Subject: Control transformer for our 600 V motor panels

We build control cabinets for pumps, conveyors and fans on 600 V supplies. Contactors, relays and lamps inside need 120 V, isolated from the supply. A few cabinets run 240 V controls, and a fitter should be able to change the unit over with a screwdriver. Please design an open, dry, single-phase control transformer of 250 VA for 50 and 60 Hz. We need 20,000 a year, and versions for other supply voltages will follow.

At full load the output must be within 5% of nominal. When a large contactor pulls in (1,000 VA at 0.4 power factor for 50 ms), a 120 V output must stay above 102 V. Cabinets reach 40 °C; the windings may rise 80 K at most. Test voltage is 3 kV between windings and to the core.

The space is 150 mm long, 105 mm wide and 95 mm high, and one person fits it overhead, so keep it under 4 kg. Our panels are drilled for four No. 10 screws, at 73 x 79.4 mm or 73 x 63.5 mm. The panel is the earth. We supply the fuses.

Field wires are 18 to 12 AWG, stripped or with fork lugs up to 10 mm wide. Fitters lean on the screwdriver with up to 150 N, and a wire may be pulled with 60 N. Bare terminals need 9.5 mm through air and 12.7 mm over surfaces to earthed metal. Some cabinets get a clip-on finger guard, which we will make to suit; give it something to catch on.

Factory cost should be about 32 dollars. You have what any transformer maker has: moulding, machining, presses, ovens, welding, winding and sheet-metal work, with suppliers for castings, extrusions, potting, fasteners, wire and printed parts.

---

**What 250 VA at 50 Hz asks for**

The output is 250 / 120 = 2.08 A, and the input is about 0.46 A with losses. The 50 Hz supply sets the iron, because flux rises as frequency falls. The contactor's inrush sets the coil: its resistance and leakage must be low enough to hold 102 V. Mechanically, the worst loads are the 150 N push on a terminal screw and the 60 N pull on a wire.

**A core that fits between 105 mm and 4 kg**

A toroid would be lighter, but each one is wound through its own hole, which is slow with more than a thousand primary turns. At 32 dollars I choose a shell core of E and I sheets, with the coil on the centre leg. The sheets are scrapless: two Es punched face to face leave window strips that are exactly two Is.

The sheet is 95.25 mm wide, with a 31.75 mm centre leg and windows of 15.875 x 47.625 mm. The next inch size, with a 34.9 mm leg, is 104.8 mm wide, which leaves 0.2 mm of the 105 mm for labels, varnish and tolerance. The one below, with a 28.6 mm leg, has 0.81 of the window area. At the same turns its copper would run at 4.5 A/mm² instead of 3.7.

The stack is 57 mm long, about 54.5 mm of it steel, so the centre leg has 1,730 mm² of iron. With 1,110 primary turns the peak flux is 600 / (4.44 x 50 x 1,110 x 0.00173) = 1.41 T, and 1.17 T at 60 Hz. A 50 mm stack would reach 1.6 T. A stack that used the whole 150 mm length would be 73 mm, adding about 0.7 kg and passing 4 kg. Ordinary M400-50A steel, 0.5 mm thick, is enough at 1.4 T, and the cost aim rules out oriented grades.

**One coil for 120 V and 240 V**

Windings side by side would be easy to insulate but leak more flux, and the voltage would sag more when a contactor pulls in. I wind them one over the other.

The primary is 0.4 mm wire in 16 layers. The secondary is two equal halves of 236 turns in 0.6 mm wire. Each gives 600 x 236 / 1,110 = 127.6 V idle. Their ends come out in the order start, start, finish, finish. Two links over the outer pairs of terminals put the halves in parallel for 120 V; one link over the middle pair puts them in series for 240 V. Each half carries 1.04 A either way.

Both windings run at 3.7 A/mm². Polyester film covers every fourth layer. With 10% allowed for bowing, the primary builds 7.3 mm on each side and the secondary 5.3 mm. That leaves 1.36 mm between the wrapped coil and each outer leg, so neither a 0.45 mm primary nor a 0.63 mm secondary fits.

Between the windings lies 0.3 mm of film and aramid paper. Margins of 6.5 mm beside the primary and 2.5 mm beside the secondary make the surface path between them 6.5 + 0.3 + 2.5 = 9.3 mm. The bobbin is moulded in flame-retardant PA6-GF30, with walls near 1 mm and slots in its top flange for the leads.

**Terminals at the ends, not on top**

The core stands 80.9 mm above the panel. A block on top needs nearly 15 mm from the tip of its soldering tails to its barriers, and would pass 95 mm. The length has room, so one block hangs on each end of the I stack, reaching 38.6 mm beyond the core.

Both blocks are the same PBT-GF30 moulding with four bays. The 600 V primary uses only the two outer terminals; the inner pair is there for other supply voltages. One mould at 40,000 pieces a year costs less than two at 20,000. Bays at 13.5 mm pitch are 11.7 mm wide, or 10.9 mm between the ribs that guide the washer, which admits a 10 mm lug. Rails and side ramps give your finger guard its catch.

**Keeping plastic out of the clamp**

Each terminal is 1.5 mm tinned brass with a tapped collar. A No. 8-32 screw with a captive 10 mm square washer clamps the wire against it. At 1.2 N m the force is about 1.2 / (0.2 x 0.00417) = 1.4 kN. It closes within metal, so creep in the plastic cannot loosen it. Backed off 4.5 turns, the washer lifts 3.6 mm, which is room for a link and a 12 AWG wire.

The terminal hooks under the block's back wall, lies in a pocket, and is clinched round the nose of the floor. The pocket takes the screw's torque and the wire's pull: 60 N on 2.9 mm² of flat shoulder is 21 MPa.

**Carrying a fitter's weight**

The terminal screw is 24 mm from the core. Hung from its flange alone, the block would see 150 x 24 = 3.6 N m. Three ribs under the block therefore stand on the bobbin's top flange, which reaches 18.4 mm out, and cut the overhang to 5.6 mm.

**Holding and earthing the core**

Clamping frames would add parts and width. The E stack is welded to a flat 1.5 mm steel base, and the I stack to the E stack, with seams across the two outer sides. The welds also earth the core through the base. Notches keep the beads within the sheet's width.

The base hangs on two or four panel screws already in place. Its slots are keyholes, 10.5 mm across where a pan head and its toothed washer pass and 5.2 mm where they hold. A slide across the width would have to carry one pattern's screws past the other's seats, about 13 mm, and your space has 4.8 mm to spare on each side. So the unit slides 5.4 mm lengthwise, towards its primary end. It then sits 2.7 mm off the middle of the holes and reaches 69.8 mm of the 75 mm there. If the 73 mm side of the pattern is upright, the secondary end goes on top, so that the weight keeps the screws in their seats.

**Processes at 20,000 a year**

- Sheets, base, terminals and links are stamped. Webs in the base are at least 1.5 thicknesses.
- Bobbin and blocks are injection moulded with side slides, drafted 0.6° and kept to thin, even walls where loads allow.
- Windings and tapes are wound on the bobbin. The six leads are one wire at one length, spliced and soldered by hand.
- Labels are die-cut film.
- Terminal screws with washers, two 3 in through screws, their nylon-insert lock nuts and internal-tooth washers for the panel screws are bought.

**Order of assembly**

Weld the E stack to the base. Wind the coil, laying the leads in as each winding starts and ends. Lower it over the centre leg, press on the I stack and weld the seams. Hook the terminals into the blocks and clinch them. Lower the blocks until their ribs stand on the coil, then bolt them through the I stack. Solder the leads into the tails. Mask the bays, varnish, and bake at 120 °C. Fit the terminal screws, test, label, and pack with two links and four toothed washers.

**Check against the brief**

- Output within 5%: to be tested. About 20 W of copper loss drops 20 / 2.08 = 9.6 V, leaving 118 V, or 236 V in series.
- Above 102 V at pull-in: to be tested; estimate 106 V hot.
- Rise of 80 K: to be tested. The estimate is 74 K at 50 Hz, which is a thin margin. If it fails, the sheets must be of a steel with lower losses, such as M270-50A, at a higher cost; a longer stack would cover the keyholes.
- 3 kV: to be tested.
- Size: met, 134.2 x 95.4 x 82 mm over barriers and labels, and 85.5 mm high with the terminal screws backed off.
- Under 4 kg: met, about 3.4 kg.
- Panel holes: met for both patterns. On the 79.4 mm one, the nuts stand over the two panel screws at the primary end, which need an angled driver; the other two are clear of the through screws' heads. On the 63.5 mm one, the axes of the two screws at the primary end pass only 1.9 mm from the coil and the block's flange, so a straight driver's shank must be under 3.8 mm thick there; otherwise they too need an angled driver. With plain slots the fitter would hold 3.4 kg overhead in one hand while starting the screws, and a slip would drop it on him. The keyholes hang it on screws already in the panel; he steadies it only until the first one is tight, because a knock could slide it back.
- Earth through the panel: to be tested, with toothed washers under the panel screws, whose teeth must cut through the varnish. The base is varnished, so plain screws could leave the core unearthed and live after a winding fault; four toothed washers are therefore packed with each unit, at a small cost. The model does not show them yet.
- Wires and lugs: met. A 10 mm lug has 10.9 mm, and a 0.8 mm link with a 12 AWG wire of about 2.4 mm goes under the washer's 3.6 mm lift.
- 150 N push: to be tested. The flange's root is estimated at 34 to 49 MPa, against about 70 for the hot plastic, and only if the ribs touch the coil when the nuts are tightened.
- 60 N pull: met, at 21 MPa in the pocket and about 27 MPa in the flange beside the neck (45 N at the nearer through screw, 14.2 mm away), against the hot plastic's 70.
- Spacings: met. The closest bare terminal is over 12 mm from earthed metal in a straight line. Its tongue is 24 - 8.2 = 15.8 mm from the core, and the through screws' seats on the flange are over 17 mm away, so every surface path exceeds 12.7 mm.
- Change to 240 V by screwdriver, guard catch: met.
- Other supply voltages: met where the primary has two leads. One with four can use the same block, but needs two more slots in the bobbin's flange.
- 32 dollars: not costed; material, labour and tooling must be added up before release. Scrapless sheets, ordinary steel, one shared block and no enclosure serve it.

The coil is the tightest fit. If its layers do not bed into each other, the gap to the legs falls from 1.36 to about 0.35 mm, so trial coils must be measured first. Screw heads and nuts bear directly on the plastic flanges, with 2.3 mm below the holes. Their 550 N on about 37 mm² is 15 MPa, which creep will relax in the heat. The force left after baking and hot running is to be tested; if the blocks loosen, the flange holes need metal sleeves. Live screws and soldered tails can be touched, so the unit relies on the cabinet or your guard.

design.py (build123d, millimetres) builds the pieces and their assembly, and ends with product, the parts list, where each made piece names the folder of its shop programs. Its other words: bodies: what moves as one, the first standing still; joins: how the copies of a body hold; joints: a tree, each at 0 in the pose drawn; followers: pushed along until they touch; order: each copy with the way it comes from, and how far; show: about six seconds of the product at work; stands: false if it is held, hung or bolted down; mounted: what a wall, door or bench holds; set: formed after fitting; comes_out: pulls right out; beside: lies by the product; pushed: stays until it is moved on; in_place: wound, tied or threaded where it sits; yearly: how many are made in a year; spec: the ratings, loads, sizes and flows of such a product; tools: tool points with their payload; harnesses: wires and cables with their ends, holds and runs, cut to length.

FILE: design.py
"""Open control transformer, 250 VA, 600 V to 120 V, on a welded EI core."""
from math import copysign, radians, tan

from build123d import *


DRAFT, CORNER_R = 0.6, 0.5

# Core: six units wide, five high; the sheets lie across x
UNIT = 25.4 * 5 / 8
CORE_W, E_H, STACK = 6 * UNIT, 4 * UNIT, 57
CORE_HOLE, BOLT_SPAN = 5, 5 * UNIT
BASE_BEAD, SEAM_BEAD, BEAD_CROWN = 3, 7, 0.5

# Base: keyholes for No. 10 panel screws at 73 x 79.4 and 73 x 63.5; with toothed washers these earth the core
BASE_L, BASE_T, BASE_R = 94, 1.5, 0.8
MOUNT_X, MOUNT_YS = 73, (5 * UNIT, 4 * UNIT)
SLOT_W, SLIDE, ENTRY_D = 5.2, 5.4, 10.5  # the screws' heads enter, then the base slides toward its primary end
CUTOUT_W, CUTOUT_L, CUTOUT_R = 6.2, 40, 2

# Bobbin for the EI 125 tongue
BOBBIN_H, BOBBIN_WALL, CHEEK_T, LEAD_IN = 47.2, 1.1, 1.2, 0.4
STACK_PLAY, TONGUE_PLAY = 0.7, 0.4
LEAD_Y, LEAD_SLOT, CORE_LAND = 17, 3.4, 3

# Windings: grade 1 wire to IEC 60317, bare and at most over its enamel
PRIMARY_WIRE, PRIMARY_OD, PRIMARY_LAYERS, PRIMARY_TURNS = 0.4, 0.44, 16, 1110  # 70 to a layer
SECONDARY_WIRE, SECONDARY_OD, SECONDARY_LAYERS, SECONDARY_TURNS = 0.6, 0.65, 4, 236  # each half; 59 to a layer
HALVES = 2  # of the secondary, which the links put in parallel
PRIMARY_VOLTS, PRIMARY_AMPS, SECONDARY_VOLTS, SECONDARY_AMPS = 600, 0.46, 120, 2.08
HZ = 50  # rated for 50 and 60; the lower sets the flux
FILM_T, TAPE_T = 0.025, 0.3
PACK, NEST = 4, 0.9  # polyester film covers each pack of layers, in which they bed in each other's grooves
PRIMARY_MARGIN, SECONDARY_MARGIN = 6.5, 2.5  # with the barrier's edge, 9.3 of creepage between the windings

# Coil: outlines as (length, width, corner radius); the turns bow on the sides, and cross over the leads at the ends
BOW, LEAD_BULGE = 1.1, 2
PACK_WIRES = 1 + (PACK - 1) * NEST
PRIMARY_SIDE = BOW * PRIMARY_LAYERS / PACK * (PACK_WIRES * PRIMARY_OD + FILM_T)
SECONDARY_SIDE = BOW * HALVES * SECONDARY_LAYERS / PACK * (PACK_WIRES * SECONDARY_OD + FILM_T)
TUCK, TUCK_H = 1, 3


def grown(outline, end, side):
    length, width, radius = outline
    return length + 2 * end, width + 2 * side, radius + end


BORE = (STACK + STACK_PLAY, 2 * UNIT + TONGUE_PLAY)
TUBE = grown((*BORE, 0), BOBBIN_WALL, BOBBIN_WALL)
PRIMARY = grown(TUBE, PRIMARY_SIDE + LEAD_BULGE, PRIMARY_SIDE)
BARRIER = grown(PRIMARY, TAPE_T, TAPE_T)
SECONDARY = grown(BARRIER, SECONDARY_SIDE + LEAD_BULGE, SECONDARY_SIDE)
WRAP = grown(SECONDARY, TAPE_T, TAPE_T)
WINDING_H = BOBBIN_H - 2 * CHEEK_T

# Terminal block: x outward from the core's face, z from its parting line
PARTING_Z = 74
BAYS, PITCH, WALL = 4, 13.5, 1.8
HEAD_W = BAYS * PITCH + WALL
FLANGE_T, FLANGE_W, FLANGE_UP, FLANGE_DOWN, FLANGE_HOLE = 3.4, 94, 6.8, 5.6, 4.5
NECK_W, DECK_Z, NECK_DOWN = 51, 5, 3.6
NECK_WALL, ROOT_R, RIB_W = 2.8, 1, 2.2
HEAD_X, SKIRT_X, RAIL_X, NOTCH_X, END_X = 15.5, 19.8, 27, 36.8, 38.6
HEAD_UP, HEAD_R, SKIRT_DOWN = 8, 1.5, 7.8
RAIL_Z, RAIL_W, RAIL_R = 5.4, 2.6, 0.8
RAMP_X, RAMP_L, RAMP_TOP = 7, 5.4, 0.5
FLOOR_Z, FLOOR_HOLE, NOSE_X = 2, 6.2, 34
SEAT_X, SEAT_H, SEAT_PLAY, TONGUE_LIFT = 31.5, 1.2, 0.1, 0.05
SCREW_X = 24
BAY_YS = [(bay - (BAYS - 1) / 2) * PITCH for bay in range(BAYS)]
LEAD_YS = [-LEAD_Y, *BAY_YS[1:-1], LEAD_Y]

# Terminal: x from its screw, z from the floor of the bay
TERMINAL_T, TERMINAL_R = 1.5, 1.6
PAD_L, PAD_W, COLLAR_H, TONGUE_X = 11.2, 10.4, 0.7, 8.2
TAIL_L, TAIL_W, EYE_AT, EYE_D = 7, 5, 4.5, 1.8
TAIL_BEND, TAIL_FOLD = 90, 135  # as stamped, and as clinched under the floor's nose
HOOK_TILT = 15
NOSE = Pos(NOSE_X - SCREW_X, 0, -TERMINAL_R)

# The terminals are counted through both blocks
POLES = range(1, 2 * BAYS + 1)
# The one block serves all voltages; a 600 V primary takes only its outer terminals
H1, H2 = 1, BAYS
# The secondary's halves end on X1, X2 and on X3, X4; for 120 V the links join X1 to X3 and X2 to X4
X1, X3, X2, X4 = POLES[BAYS:]

# Leads: six alike, of stranded copper in etched PTFE, each in a black glass sleeve that fills the coil's bulge
LEAD_WIRE, LEAD_L, SPLICE_BARE, SLEEVE_D = "AWG20 PTFE 600 V black", 50, 1, LEAD_BULGE
ANCHOR_DOWN, ARCH_R, EYE_SLANT = 1.5, 4.5, 25  # grip below the flange, bend above it, angle off the tail's face
SAG_X, SAG_Z = 55.5, 64  # the slack hangs just below the block's skirts
# Each net's terminal, the x and y at which its lead lies in the winding, and its free length beyond the grip
PRIMARY_LEADS = {
    "H1": (H1, -STACK / 2 - CORE_LAND - LEAD_SLOT / 2, LEAD_Y, 35),  # start, on a pad over the first pack, clear of the core
    "H2": (H2, LEAD_BULGE - PRIMARY[0] / 2, -LEAD_Y, 31)}  # finish, under the barrier
BETWEEN_HALVES = (BARRIER[0] + SECONDARY[0]) / 4
SECONDARY_LEADS = {
    "X1": (X1, (BARRIER[0] + LEAD_SLOT) / 2, LEAD_YS[0], 29),  # start of the inner half, on a pad over the barrier
    "X3": (X3, BETWEEN_HALVES, LEAD_YS[1], 25),  # start of the outer half
    "X2": (X2, BETWEEN_HALVES, LEAD_YS[2], 25),  # finish of the inner half
    "X4": (X4, SECONDARY[0] / 2 - LEAD_BULGE, LEAD_YS[3], 26)}  # finish of the outer half, under the wrap

# All screws are No. 8-32 with pan heads, ASME B18.6.3
THREAD_D, THREAD_PITCH = 4.17, 25.4 / 32
PAN_D, PAN_RIM, PAN_H = 8.2, 1.1, 2.9
CROSS_L, CROSS_W, CROSS_DEPTH, CROSS_ANGLE = 4.4, 1, 1.9, 50

# Terminal screw with captive clamp washer; tightened to 1.2 N m
SCREW_L, WAIST_D, WAIST_L = 7.9, 3.5, 1.6
WASHER_W, WASHER_T, WASHER_HOLE = 10, 1.5, 3.8

# Through screw and its lock nut, ASME B18.16.6; 550 N of preload on the flanges
BOLT_L = 76.2
NUT_AF, NUT_HEX_H, NUT_H, CROWN_D, CROWN_R = 8.7, 4.2, 6, 8.2, 1

# Link: bridges two neighbouring terminals round the end of the barrier between them
LINK_T, LINK_R, LINK_L, LINK_H = 0.8, 1, 18, 4.8
FORK_W, FORK_L, FORK_GAP, FORK_DEPTH = 9.5, 12.5, 5.8, 9.5
BRIDGE_W, BRIDGE_H = 15.4, 2.3
LINK_SPOTS = [(-112, -51), (-82, -51)]

# Labels: (width, length)
LABEL_T, LABEL_R, LABEL_Z = 0.1, 0.5, 5.5
RATING_LABEL, NOTICE_LABEL, CODE_LABEL = (24, 79), (24, 63.5), (12.7, 72)
NOTICE_X, CODE_X = 14.6, -21.2

# Heights in the product
COIL_Z = BASE_T + UNIT
WINDING_Z = COIL_Z + CHEEK_T
SEAM_Z = BASE_T + E_H
BOLT_Z = SEAM_Z + UNIT / 2
RIB_DOWN = PARTING_Z - COIL_Z - BOBBIN_H

UPWARD, OUTWARD = (Align.CENTER, Align.MIN), (Align.MIN, Align.CENTER)


def span(x0, x1, width, ys=(0,)):
    """Rectangles from x0 to x1, one centred on each of ys."""
    with BuildSketch() as plan:
        with Locations([((x0 + x1) / 2, y) for y in ys]):
            Rectangle(x1 - x0, width)
    return plan.sketch


def make_base():
    with BuildPart() as base:
        with BuildSketch():
            RectangleRounded(BASE_L, CORE_W, BASE_R)
            for mount_y in MOUNT_YS:
                with GridLocations(MOUNT_X, mount_y, 2, 2):
                    SlotOverall(SLIDE + SLOT_W, SLOT_W, mode=Mode.SUBTRACT)
                with Locations((-SLIDE / 2, 0)), GridLocations(MOUNT_X, mount_y, 2, 2):
                    Circle(ENTRY_D / 2, mode=Mode.SUBTRACT)
            with GridLocations(MOUNT_X, 0, 2, 1):
                RectangleRounded(CUTOUT_W, CUTOUT_L, CUTOUT_R, mode=Mode.SUBTRACT)
        extrude(amount=BASE_T)
    return base.part


def weld_relief(z, width):
    radius = width ** 2 / (8 * BEAD_CROWN) + BEAD_CROWN / 2
    with BuildSketch() as relief:
        with Locations((CORE_W / 2 - BEAD_CROWN, z)):
            Rectangle(2 * BEAD_CROWN, width, align=OUTWARD)
        with Locations((CORE_W / 2 - radius, z)):
            Circle(radius, mode=Mode.SUBTRACT)
        mirror(about=Plane.YZ)
    return relief.sketch


def make_e_stack():
    with BuildPart() as stack:
        with BuildSketch(Plane.YZ):
            Rectangle(CORE_W, E_H, align=UPWARD)
            add([weld_relief(BASE_BEAD / 2, BASE_BEAD), weld_relief(E_H, SEAM_BEAD)], mode=Mode.SUBTRACT)
            with Locations((0, UNIT)), GridLocations(3 * UNIT, 0, 2, 1):
                Rectangle(UNIT, 3 * UNIT, align=UPWARD, mode=Mode.SUBTRACT)
            with Locations((0, UNIT / 2)), GridLocations(BOLT_SPAN, 0, 2, 1):
                Circle(CORE_HOLE / 2, mode=Mode.SUBTRACT)
        extrude(amount=STACK / 2, both=True)
    return stack.part


def make_i_stack():
    with BuildPart() as stack:
        with BuildSketch(Plane.YZ):
            Rectangle(CORE_W, UNIT, align=UPWARD)
            add(weld_relief(0, SEAM_BEAD), mode=Mode.SUBTRACT)
            with Locations((0, UNIT / 2)), GridLocations(BOLT_SPAN, 0, 2, 1):
                Circle(CORE_HOLE / 2, mode=Mode.SUBTRACT)
        extrude(amount=STACK / 2, both=True)
    return stack.part


def lead_slots():
    """The room in the bobbin's top flange for the leads: two of the primary on the left, four of the secondary on the right."""
    rim = WRAP[0] / 2
    with BuildPart() as slots:
        with BuildSketch(Plane.XY.offset(BOBBIN_H)):
            with Locations((-rim, -LEAD_Y), (-rim, LEAD_Y)):
                SlotOverall(WRAP[0] - STACK - 2 * CORE_LAND, LEAD_SLOT)
            with Locations([(rim, y) for y in LEAD_YS]):
                SlotOverall(WRAP[0] - BARRIER[0], LEAD_SLOT)
        extrude(amount=-CHEEK_T)
    return slots.part


def make_bobbin():
    slope = tan(radians(DRAFT))
    x, y, rim = TUBE[0] / 2, TUBE[1] / 2, WRAP[1] / 2
    middle = Plane.XY.offset(BOBBIN_H / 2)
    with BuildPart() as bobbin:
        # Both flanges cover the whole build, and thin toward the sides
        with BuildSketch():
            RectangleRounded(*SECONDARY)
        extrude(amount=BOBBIN_H)
        with BuildSketch(Plane.YZ.shift_origin(middle.origin)):
            z = WINDING_H / 2
            Polygon((0, z), (0, -z), (rim, -z - rim * slope), (rim, z + rim * slope), align=None)
            mirror(about=Plane.YZ)
        extrude(amount=WRAP[0] / 2, both=True, mode=Mode.SUBTRACT)
        # Tube
        with BuildSketch() as tube:
            corner = x - y * slope
            Polygon((x, 0), (corner, y), (-corner, y), (-x, 0), (-corner, -y), (corner, -y), align=None)
            fillet([v for v in tube.vertices() if abs(v.Y) > y / 2], TUBE[2])
        extrude(amount=BOBBIN_H)
        fillet(bobbin.edges(Select.NEW).filter_by_position(Axis.Z, LEAD_IN, BOBBIN_H - LEAD_IN), CORNER_R)
        # Bore, narrowest at its middle, with a lead-in for the centre leg
        with BuildSketch(middle):
            Rectangle(*BORE)
        extrude(amount=BOBBIN_H / 2, both=True, taper=-DRAFT, mode=Mode.SUBTRACT)
        chamfer(bobbin.faces().sort_by(Axis.Z)[0].inner_wires()[0].edges(), LEAD_IN)
        add(lead_slots(), mode=Mode.SUBTRACT)
    return bobbin.part


def coil_layer(inside, outside, margin=0):
    with BuildPart() as layer:
        with BuildSketch(Plane.XY.offset(margin)):
            RectangleRounded(*outside)
            RectangleRounded(*inside, mode=Mode.SUBTRACT)
        extrude(amount=WINDING_H - 2 * margin)
    return layer.part


def lead_beds(leads, top=WINDING_H):
    """The room that the sleeved leads take from their splices up to the flange; turns and tape are wound tight over them."""
    with BuildPart() as beds:
        for _, x, y, free in leads.values():
            with BuildSketch(Plane.XY.offset(top)), Locations((x, y)):
                Circle(SLEEVE_D / 2)
            extrude(amount=free - LEAD_L - ANCHOR_DOWN)
    return beds.part


def make_primary():
    with BuildPart() as primary:
        add(coil_layer(TUBE, PRIMARY, PRIMARY_MARGIN))
        add(lead_beds(PRIMARY_LEADS), mode=Mode.SUBTRACT)
    return primary.part


def make_barrier():
    with BuildPart() as barrier:
        # Tape fills the margins beside the primary, then covers it
        add(coil_layer(TUBE, BARRIER))
        fillet([edge for end in barrier.faces().filter_by(Axis.Z) for edge in end.inner_wires()[0].edges()], CORNER_R)
        add(coil_layer(TUBE, PRIMARY, PRIMARY_MARGIN), mode=Mode.SUBTRACT)
        add(lead_beds(PRIMARY_LEADS), mode=Mode.SUBTRACT)
    return barrier.part


def make_secondary():
    with BuildPart() as secondary:
        add(coil_layer(BARRIER, SECONDARY, SECONDARY_MARGIN))
        add(lead_beds(SECONDARY_LEADS), mode=Mode.SUBTRACT)
    return secondary.part


def make_wrap():
    # Inside, it fills the margins beside the secondary and covers the rim of the lower flange
    rooms = [(BARRIER, 0, BOBBIN_H), (SECONDARY, 0, CHEEK_T),
             (SECONDARY, CHEEK_T + SECONDARY_MARGIN, WINDING_H - 2 * SECONDARY_MARGIN)]
    with BuildPart() as wrap:
        # It is padded where the coil stands out of the core, and tucks in to the lower flange
        for outline, z in ((WRAP, 0), (grown(WRAP, TUCK, 0), TUCK_H)):
            with BuildSketch(Plane.XY.offset(z)):
                RectangleRounded(*outline)
        loft()
        extrude(wrap.faces().sort_by(Axis.Z)[-1], amount=CHEEK_T + WINDING_H - TUCK_H)
        for outline, z, height in rooms:
            with BuildSketch(Plane.XY.offset(z)):
                RectangleRounded(*outline)
            extrude(amount=height, mode=Mode.SUBTRACT)
        add(lead_beds(SECONDARY_LEADS, CHEEK_T + WINDING_H), mode=Mode.SUBTRACT)
    return wrap.part


def terminal_plan():
    """The flat part of a terminal: tongue, clamping pad, and the strip out to the floor's nose."""
    with BuildSketch() as plan:
        Rectangle(PAD_L, PAD_W)
        add(span(-TONGUE_X, NOSE_X - SCREW_X, TAIL_W))
        fillet(plan.vertices().filter_by_position(Axis.X, -PAD_L / 2, PAD_L / 2), TERMINAL_T / 2)
    return plan.sketch


def tongue_windows():
    """The room under the block's back wall into which the terminals hook"""
    with BuildPart() as windows:
        with BuildSketch(Plane.XY.offset(FLOOR_Z + TERMINAL_T + TONGUE_LIFT)):
            add(span(HEAD_X, HEAD_X + WALL, TAIL_W + TERMINAL_T, BAY_YS))
        extrude(amount=-DECK_Z - NECK_DOWN, taper=-DRAFT)
    return windows.part


def rails(wall_ys):
    """Rails for the customer's finger guard; their inner ends run down to the floor and keep the clamp washers square."""
    with BuildPart() as rail:
        with BuildSketch(Plane.XY.offset(FLOOR_Z)):
            add(span(RAIL_X, END_X, RAIL_W, wall_ys) & span(RAIL_X, END_X, BAYS * PITCH))
        extrude(amount=HEAD_UP - FLOOR_Z, taper=DRAFT)
        extrude(span(SEAT_X, END_X, HEAD_W), amount=RAIL_Z, mode=Mode.SUBTRACT)
    return rail.part


def make_terminal_block():
    wall_ys = [(wall - BAYS / 2) * PITCH for wall in range(BAYS + 1)]
    with BuildSketch() as comb:
        add(span(HEAD_X, END_X, HEAD_W))
        fillet(comb.vertices().group_by(Axis.X)[0], HEAD_R)
        add(span(HEAD_X + WALL, END_X, PITCH - WALL, BAY_YS), mode=Mode.SUBTRACT)
    walls = [(span(-FLANGE_T, FLANGE_T, FLANGE_W), FLANGE_UP, -FLANGE_DOWN),  # flange
             (span(-FLANGE_T, HEAD_X + WALL / 2, NECK_W), DECK_Z, -NECK_DOWN),  # neck
             (comb.sketch, HEAD_UP, -NECK_DOWN),  # back wall and barriers
             (span(SKIRT_X, END_X, WALL, wall_ys), -SKIRT_DOWN)]  # skirts between the leads
    ceiling = Pos(Z=DECK_Z - NECK_WALL)
    pocket = offset(terminal_plan(), SEAT_PLAY)
    with BuildPart() as block:
        for plan, *heights in walls:
            for height in heights:
                extrude(plan, amount=height, taper=DRAFT)
        root = block.edges().filter_by_position(Axis.X, FLANGE_T / 2, FLANGE_T).filter_by_position(Axis.Z, -NECK_DOWN, DECK_Z)
        fillet(root.filter_by_position(Axis.Y, -HEAD_W / 2, HEAD_W / 2), ROOT_R)
        # A heel lies on the core's face
        with BuildSketch(Plane.XY.offset(-FLANGE_DOWN)):
            Rectangle(2 * NECK_WALL, NECK_W)
        extrude(amount=FLANGE_DOWN - RIB_DOWN, taper=DRAFT)
        split(bisect_by=Plane.YZ)
        # The neck is cored from below; its three ribs stand on the coil and bear the screwdriver's push
        extrude(ceiling * span(FLANGE_T + CORNER_R, HEAD_X + CORNER_R, NECK_W - 2 * NECK_WALL), amount=-DECK_Z - NECK_DOWN,
                taper=-DRAFT, mode=Mode.SUBTRACT)
        extrude(ceiling * span(WALL, SKIRT_X + WALL, RIB_W, wall_ys[1:-1]), amount=NECK_WALL - DECK_Z - RIB_DOWN, taper=DRAFT)
        # Floor of the bays; the terminals' tails are clinched round its nose
        with BuildSketch(Plane.XZ):
            add(span(HEAD_X + WALL / 2, NOSE_X, FLOOR_Z, [FLOOR_Z / 2]))
            with Locations((NOSE_X, FLOOR_Z - TERMINAL_R)):
                Circle(TERMINAL_R)
        extrude(amount=wall_ys[-1], both=True)
        # Each pad lies in a pocket that takes the screw's torque and the wire's pull
        with BuildSketch(Plane.XY.offset(FLOOR_Z)):
            add(span(SCREW_X - (PAD_L - TERMINAL_T) / 2, SEAT_X, BAYS * PITCH))
            with Locations([(SCREW_X, y) for y in BAY_YS]):
                add(pocket, mode=Mode.SUBTRACT)
        extrude(amount=SEAT_H)
        add(tongue_windows(), mode=Mode.SUBTRACT)
        with Locations([(SCREW_X, y, FLOOR_Z) for y in BAY_YS]):
            Hole(FLOOR_HOLE / 2)
        add(rails(wall_ys))
        # The inner barriers are notched for a link's bridge, rounded above and bevelled below
        with BuildSketch(Plane.XZ):
            notch, sill = END_X - NOTCH_X, FLOOR_Z - 2 * TERMINAL_R
            with Locations((END_X, sill)):
                Rectangle(2 * notch, HEAD_UP - sill, align=UPWARD)
            with Locations((NOTCH_X, RAIL_Z)):
                RectangleRounded(2 * notch, HEAD_UP - RAIL_Z, RAIL_R, align=UPWARD, mode=Mode.SUBTRACT)
            Polygon((NOTCH_X, -SKIRT_DOWN), (END_X, -SKIRT_DOWN), (END_X, notch - SKIRT_DOWN), align=None)
        extrude(amount=BAY_YS[-1], both=True, mode=Mode.SUBTRACT)
        # Ramps on which the finger guard catches
        with BuildSketch(Plane.YZ.offset(RAMP_X)):
            top = NECK_W / 2 + RAMP_TOP
            Polygon((top - WALL, 0), (HEAD_W / 2, 0), (top, DECK_Z), (top - WALL, DECK_Z), align=None)
            mirror(about=Plane.YZ)
        extrude(amount=RAMP_L)
        with BuildSketch(Plane.YZ):
            with Locations((0, BOLT_Z - PARTING_Z)), GridLocations(BOLT_SPAN, 0, 2, 1):
                Circle(FLANGE_HOLE / 2)
        extrude(amount=2 * FLANGE_T, mode=Mode.SUBTRACT)
    return block.part


def make_terminal(fold=TAIL_FOLD):
    with BuildPart() as terminal:
        extrude(terminal_plan(), amount=TERMINAL_T)
        # The tail, with an eye for its lead
        revolve(terminal.faces().sort_by(Axis.X)[-1], Axis(NOSE.position, (0, 1, 0)), fold)
        with BuildSketch(Plane(NOSE * Rot(Y=fold)).offset(TERMINAL_R)):
            Rectangle(TAIL_L, TAIL_W, align=OUTWARD)
            with Locations((EYE_AT, 0)):
                Circle(EYE_D / 2, mode=Mode.SUBTRACT)
        extrude(amount=TERMINAL_T)
        # Extruded collar, tapped No. 8-32
        with BuildSketch():
            Circle((THREAD_D + TERMINAL_T) / 2)
        extrude(amount=-COLLAR_H)
        Hole(THREAD_D / 2)
    return terminal.part


def make_link():
    bend = LINK_R + LINK_T
    with BuildPart() as link:
        with BuildSketch() as plan:
            Rectangle(BRIDGE_W, LINK_L, align=UPWARD)
            Rectangle(PITCH + FORK_W, FORK_L, align=UPWARD)
            with GridLocations(PITCH, 0, 2, 1):
                SlotOverall(2 * FORK_DEPTH, FORK_GAP, rotation=90, mode=Mode.SUBTRACT)
            fillet(plan.vertices().group_by(Axis.Y)[-2], CORNER_R)
        extrude(amount=LINK_H)
        # Seen from the side it is an angle, the bridge bent up
        with BuildSketch(Plane.YZ):
            with Locations((0, LINK_H)):
                RectangleRounded(2 * LINK_L, 2 * LINK_H, bend)
                RectangleRounded(2 * (LINK_L - LINK_T), 2 * (LINK_H - LINK_T), LINK_R, mode=Mode.SUBTRACT)
        extrude(amount=PITCH, both=True, mode=Mode.INTERSECT)
        # The gap for the barrier runs through the bend
        with BuildSketch(Plane.XZ):
            RectangleRounded(PITCH - FORK_W, 2 * (LINK_H - BRIDGE_H), CORNER_R)
        extrude(amount=-LINK_L, mode=Mode.SUBTRACT)
    return link.part


def label(size):
    with BuildPart() as film:
        with BuildSketch():
            RectangleRounded(*size, LABEL_R)
        extrude(amount=LABEL_T)
    return film.part


def make_rating_label():
    return label(RATING_LABEL)


def make_notice_label():
    return label(NOTICE_LABEL)


def make_code_label():
    return label(CODE_LABEL)


def machine_screw(length):
    with BuildPart() as screw:
        with BuildSketch(Plane.XZ):
            with BuildLine():
                Polyline((0, PAN_H), (0, -length), (THREAD_D / 2, -length), (THREAD_D / 2, 0), (PAN_D / 2, 0),
                         (PAN_D / 2, PAN_RIM))
                TangentArc((0, PAN_H), (PAN_D / 2, PAN_RIM), tangent=(1, 0))
            make_face()
        revolve()
        chamfer(screw.edges().sort_by(Axis.Z)[0], CORNER_R)
        with BuildSketch(Plane.XZ, Plane.YZ):
            with Locations((0, PAN_H)):
                Trapezoid(CROSS_L, CROSS_DEPTH, CROSS_ANGLE, rotation=180, align=UPWARD)
        extrude(amount=CROSS_W / 2, both=True, mode=Mode.SUBTRACT)
    return screw.part


def make_through_screw():
    return machine_screw(BOLT_L)


def make_terminal_screw():
    with BuildPart() as screw:
        add(machine_screw(SCREW_L))
        # The washer is captive on a waist above the rolled thread
        with BuildSketch():
            Circle(THREAD_D)
            Circle(WAIST_D / 2, mode=Mode.SUBTRACT)
        extrude(amount=-WAIST_L, mode=Mode.SUBTRACT)
    return screw.part


def make_clamp_washer():
    with BuildPart() as washer:
        with BuildSketch():
            RectangleRounded(WASHER_W, WASHER_W, CORNER_R)
            Circle(WASHER_HOLE / 2, mode=Mode.SUBTRACT)
        extrude(amount=WASHER_T)
    return washer.part


def make_lock_nut():
    with BuildPart() as nut:
        with BuildSketch():
            hexagon = RegularPolygon(NUT_AF / 2, 6, major_radius=False)
        extrude(amount=NUT_HEX_H)
        with BuildPart(mode=Mode.INTERSECT) as corners:
            with BuildSketch():
                Circle(hexagon.radius + CORNER_R)
            extrude(amount=NUT_HEX_H)
            chamfer(corners.edges().filter_by(GeomType.CIRCLE), 2 * CORNER_R)
        # The crown is rolled over the nylon insert
        with BuildSketch():
            Circle(CROWN_D / 2)
        extrude(amount=NUT_H)
        fillet(nut.edges().sort_by(Axis.Z)[-1], CROWN_R)
        Hole(THREAD_D / 2)
    return nut.part


# The primary's block is on the left, the secondary's on the right
BLOCKS = [Rot(Z=turn) * Pos(STACK / 2, 0, PARTING_Z) for turn in (180, 0)]
TERMINALS = [block * Pos(SCREW_X, y, FLOOR_Z) for block in BLOCKS for y in BAY_YS]
BOLTS = [Pos(0, side * BOLT_SPAN / 2, BOLT_Z) for side in (-1, 1)]
GRIP = STACK / 2 + FLANGE_T


def on_front(x, size):
    return Location((x, -CORE_W / 2, LABEL_Z + size[1] / 2), (90, 0, 0))


def harness(name, winding, tape, leads, amps):
    """Each lead rises from its splice through the margin tape and its slot, arches over the coil's rim and hooks into its tail."""
    ends, holds, runs, wires = {}, {}, [], []
    flange_z = WINDING_Z + WINDING_H
    anchor_z = flange_z - ANCHOR_DOWN
    for net, (pole, x, y, free) in leads.items():
        splice, anchor, buried = f"{net} splice", f"{net} anchor", LEAD_L - free
        # The winding's wire is wrapped round the lead's end, soldered, and taped between aramid pads
        ends[splice] = {"on": winding, "by": "solder", "at": [x, y, anchor_z - buried], "out": UP}
        # The margin tape grips the sleeve, so that no pull or bend reaches the splice
        holds[anchor] = {"by": tape, "at": [x, y, anchor_z], "along": UP, "after": tape}
        # One lead to an eye, soldered from the bay's open end with lead-free solder once the block is bolted fast
        tail = TERMINALS[pole - 1] * NOSE * Rot(Y=TAIL_FOLD)
        eye = Plane(tail * Pos(EYE_AT, 0, TERMINAL_R + TERMINAL_T) * Rot(Y=-EYE_SLANT))
        ends[net] = {"on": f"Terminal-{pole}", "by": "solder", "at": list(eye.origin), "out": list(eye.x_dir),
                     "after": "Lock nut-2"}
        arch, sag = [x + copysign(ARCH_R, x), y, flange_z + ARCH_R], [copysign(SAG_X, x), eye.origin.Y, SAG_Z]
        runs.append({"via": [splice, buried - SPLICE_BARE, anchor, free, arch, sag, net], "cover": "sleeve"})
        wires.append([net, f"{splice}.1", f"{net}.1", LEAD_WIRE, amps])
    return {"name": name, "after": winding, "ends": ends, "holds": holds, "runs": runs, "wires": wires}


def hook_in(poles, end):
    """The terminals of a block go in tilted, tongue first, and swing down into their pockets."""
    return {"put": [f"Terminal-{n}" for n in poles], "path": [[3 * end, 0, 3 * tan(radians(HOOK_TILT))], [0, 0, 20]],
            "turn": {"at": [end * (STACK / 2 + HEAD_X + WALL), 0, PARTING_Z + FLOOR_Z], "axis": [0, -end, 0], "angle": HOOK_TILT}}


if __name__ == "__main__":
    block, terminal, link = make_terminal_block(), make_terminal(), make_link()
    screw, washer, bolt, nut = make_terminal_screw(), make_clamp_washer(), make_through_screw(), make_lock_nut()
    assembly = Compound(children=[
        Location() * make_base(),  # Base-1
        Pos(Z=BASE_T) * make_e_stack(),  # E stack-1
        Pos(Z=SEAM_Z) * make_i_stack(),  # I stack-1
        Pos(Z=COIL_Z) * make_bobbin(),  # Bobbin-1
        Pos(Z=WINDING_Z) * make_primary(),  # Primary winding-1
        Pos(Z=WINDING_Z) * make_barrier(),  # Barrier-1
        Pos(Z=WINDING_Z) * make_secondary(),  # Secondary winding-1
        Pos(Z=COIL_Z) * make_wrap(),  # Outer wrap-1
        *[place * block for place in BLOCKS],  # Terminal block
        *[place * terminal for place in TERMINALS],  # Terminal
        *[place * Pos(Z=TERMINAL_T) * washer for place in TERMINALS],  # Clamp washer
        *[place * Pos(Z=TERMINAL_T + (WASHER_T + WAIST_L) / 2) * screw for place in TERMINALS],  # Terminal screw
        *[place * Rot(Y=90) * Pos(Z=GRIP) * bolt for place in BOLTS],  # Through screw
        *[place * Rot(Y=-90) * Pos(Z=GRIP) * nut for place in BOLTS],  # Lock nut
        Pos(Z=SEAM_Z + UNIT) * make_rating_label(),  # Rating label-1
        on_front(NOTICE_X, NOTICE_LABEL) * make_notice_label(),  # Notice label-1
        on_front(CODE_X, CODE_LABEL) * make_code_label(),  # Code label-1
        *[Pos(*spot) * link for spot in LINK_SPOTS],  # Link
    ])

LIFT = SCREW_L - WASHER_T  # until the screw leaves its thread
OPEN = 4.5 * 360  # room for a link and a stranded 12 AWG wire
UP = [0, 0, 1]
SEMS = "pan head terminal screw No. 8-32 x 5/16 in with captive square clamp washer"
product = {
    "name": "Industrial control transformer 250 VA",
    "yearly": 20000,
    "pieces": {
        # The paint on base and stacks is black impregnating varnish
        "Base": {"folder": "base", "material": "steel DC01", "finish": "#2b2824 paint"},
        "E stack": {"folder": "e_stack", "material": "electrical steel M400-50A", "finish": "#33383b paint"},
        "I stack": {"folder": "i_stack", "material": "electrical steel M400-50A", "finish": "#33383b paint"},
        "Bobbin": {"folder": "bobbin", "material": "PA6-GF30 V0", "finish": "#b8964e plastic"},
        "Primary winding": {"folder": "primary", "material": "copper winding", "finish": "copper"},
        "Barrier": {"folder": "barrier", "material": "insulation winding", "finish": "#d8c890 plastic"},
        "Secondary winding": {"folder": "secondary", "material": "copper winding", "finish": "copper"},
        "Outer wrap": {"folder": "wrap", "material": "insulation winding", "finish": "#1b1b1a plastic"},
        "Terminal block": {"folder": "terminal_block", "material": "PBT-GF30 V0", "finish": "#262628 plastic"},
        "Terminal": {"folder": "terminal", "material": "brass C260", "finish": "tin", "set": True},
        "Link": {"folder": "link", "material": "brass C260", "finish": "tin"},
        "Rating label": {"folder": "rating_label", "material": "polyester film", "finish": "white plastic"},
        "Notice label": {"folder": "notice_label", "material": "polyester film", "finish": "white plastic"},
        "Code label": {"folder": "code_label", "material": "polyester film", "finish": "white plastic"},
        "Terminal screw": {"bought": SEMS, "material": "steel", "finish": "zinc steel", "threads": [
            {"male": True, "d": THREAD_D, "pitch": THREAD_PITCH, "from": [0, 0, -WAIST_L], "to": [0, 0, -SCREW_L]}]},
        "Clamp washer": {"bought": SEMS, "material": "steel", "finish": "zinc steel"},
        "Through screw": {"bought": "pan head machine screw No. 8-32 x 3 in", "material": "steel", "finish": "zinc steel",
                          "threads": [{"male": True, "d": THREAD_D, "pitch": THREAD_PITCH,
                                       "from": [0, 0, 0], "to": [0, 0, -BOLT_L]}]},
        "Lock nut": {"bought": "nylon-insert lock nut No. 8-32", "material": "steel", "finish": "zinc steel",
                     "threads": [{"male": False, "d": THREAD_D, "pitch": THREAD_PITCH, "from": [0, 0, 0], "to": [0, 0, NUT_H]}]},
    },
    "bodies": {"frame": ["Base-1"],
               **{f"screw {n}": [f"Terminal screw-{n}"] for n in POLES},
               **{f"washer {n}": [f"Clamp washer-{n}"] for n in POLES}},
    "joins": [
        # TIG seams run across the two outer sides only, and the centre leg just butts; a join names whole pieces
        ["E stack-1", "Base-1", "weld"], ["I stack-1", "E stack-1", "weld"],
        ["Bobbin-1", "E stack-1", "glue"], ["Primary winding-1", "Bobbin-1", "glue"],
        ["Barrier-1", "Primary winding-1", "glue"], ["Secondary winding-1", "Barrier-1", "glue"],
        ["Outer wrap-1", "Secondary winding-1", "glue"],
        # A terminal's tongue lies under the back wall, and its tail is clinched under the floor
        *[[f"Terminal-{n}", f"Terminal block-{1 + (n > BAYS)}", "stake"] for n in POLES],
        ["Rating label-1", "I stack-1", "glue"],
        *[[film, stack, "glue"] for film in ("Notice label-1", "Code label-1") for stack in ("E stack-1", "I stack-1")],
    ],
    "joints": [
        *[{"name": f"screw {n}", "type": "screw", "on": "frame", "moves": f"screw {n}", "at": list(place.position),
           "axis": UP, "pitch": THREAD_PITCH, "range": [0, 360 * LIFT / THREAD_PITCH], "comes_out": True}
          for n, place in zip(POLES, TERMINALS)],
        # A washer comes out only with its screw, on which it is captive
        *[{"name": f"clamp {n}", "type": "slide", "on": "frame", "moves": f"washer {n}", "at": list(place.position),
           "axis": UP, "range": [0, LIFT], "comes_out": True} for n, place in zip(POLES, TERMINALS)],
    ],
    "followers": [{"joint": f"clamp {n}", "between": [f"Clamp washer-{n}", f"Terminal screw-{n}"], "pushed": True}
                  for n in POLES],
    # Supply, load, fuses and earth are wired by the installer
    "harnesses": [harness("Primary leads", "Primary winding-1", "Barrier-1", PRIMARY_LEADS, PRIMARY_AMPS),
                  harness("Secondary leads", "Secondary winding-1", "Outer wrap-1", SECONDARY_LEADS, SECONDARY_AMPS / HALVES)],
    "order": [
        {"put": ["Base-1"]},
        {"put": ["E stack-1"], "from": UP, "travel": 20},
        # Each winding's margin tape is laid before it, but is one piece with the tape that covers it
        {"group": "coil", "steps": [{"put": ["Bobbin-1"]}, *[
            {"put": [layer], "in_place": "wound"}
            for layer in ("Primary winding-1", "Barrier-1", "Secondary winding-1", "Outer wrap-1")]]},
        {"put": ["@coil"], "from": UP, "travel": 60},
        {"put": ["I stack-1"], "from": UP, "travel": 20},
        # The core is welded here; the leads are bent outward, and the blocks come down until their ribs stand on the coil
        {"group": "primary block", "steps": [{"put": ["Terminal block-1"]}, hook_in(POLES[:BAYS], -1)]},
        {"put": ["@primary block"], "from": UP, "travel": 30},
        {"group": "secondary block", "steps": [{"put": ["Terminal block-2"]}, hook_in(POLES[BAYS:], 1)]},
        {"put": ["@secondary block"], "from": UP, "travel": 30},
        {"put": ["Through screw-1", "Through screw-2"], "from": [1, 0, 0], "travel": 85},
        {"put": ["Lock nut-1", "Lock nut-2"], "from": [-1, 0, 0], "travel": 20},
        # The leads are soldered; with its bays masked, the unit is varnished and baked at 120 C, which beds leads and blocks
        *[{"put": [f"Terminal screw-{n}", f"Clamp washer-{n}"], "from": UP, "travel": 15} for n in POLES],
        {"put": ["Rating label-1"], "from": UP, "travel": 10},
        {"put": ["Notice label-1", "Code label-1"], "from": [0, -1, 0], "travel": 10},
        {"put": ["Link-1", "Link-2"], "from": [0, -1, 0], "travel": 30},
    ],
    "show": [{"move": {f"screw {n}": angle for n in (H2, X1)}, "seconds": 3} for angle in (OPEN, 0)],
    "stands": False,
    "mounted": ["Base-1"],
    "beside": ["Link-1", "Link-2"],
    "spec": {
        # The inch lamination EI 125, named by its width
        "mates": [["E stack-1", f"EI core {CORE_W}"], ["Bobbin-1", f"EI bobbin {CORE_W}"], ["Base-1", "holes 73"]],
        "swap": {"pull": UP, "grip": "E stack-1", "release": "four panel screws", "live": False, "tools": True},
        # Sold open and unfused, for a cabinet; volts are the supply's, amps and ka those of the 120 V output
        "volts": PRIMARY_VOLTS, "amps": SECONDARY_AMPS, "hz": HZ, "watts": 250, "watts_lost": 30, "ka": 0.04,
        "bil_kv": 6, "cooling": "AN", "ip": 0, "grams": 3400,
        "size": [STACK + 2 * END_X, CORE_W, PARTING_Z + HEAD_UP],
        # A screwdriver's push, and the pull on a 12 AWG wire
        "loads": [{"on": f"Terminal-{H1}", "newtons": 150, "way": [0, 0, -1]},
                  {"on": f"Terminal-{X4}", "newtons": 60, "way": [1, 0, 0]}],
    },
}
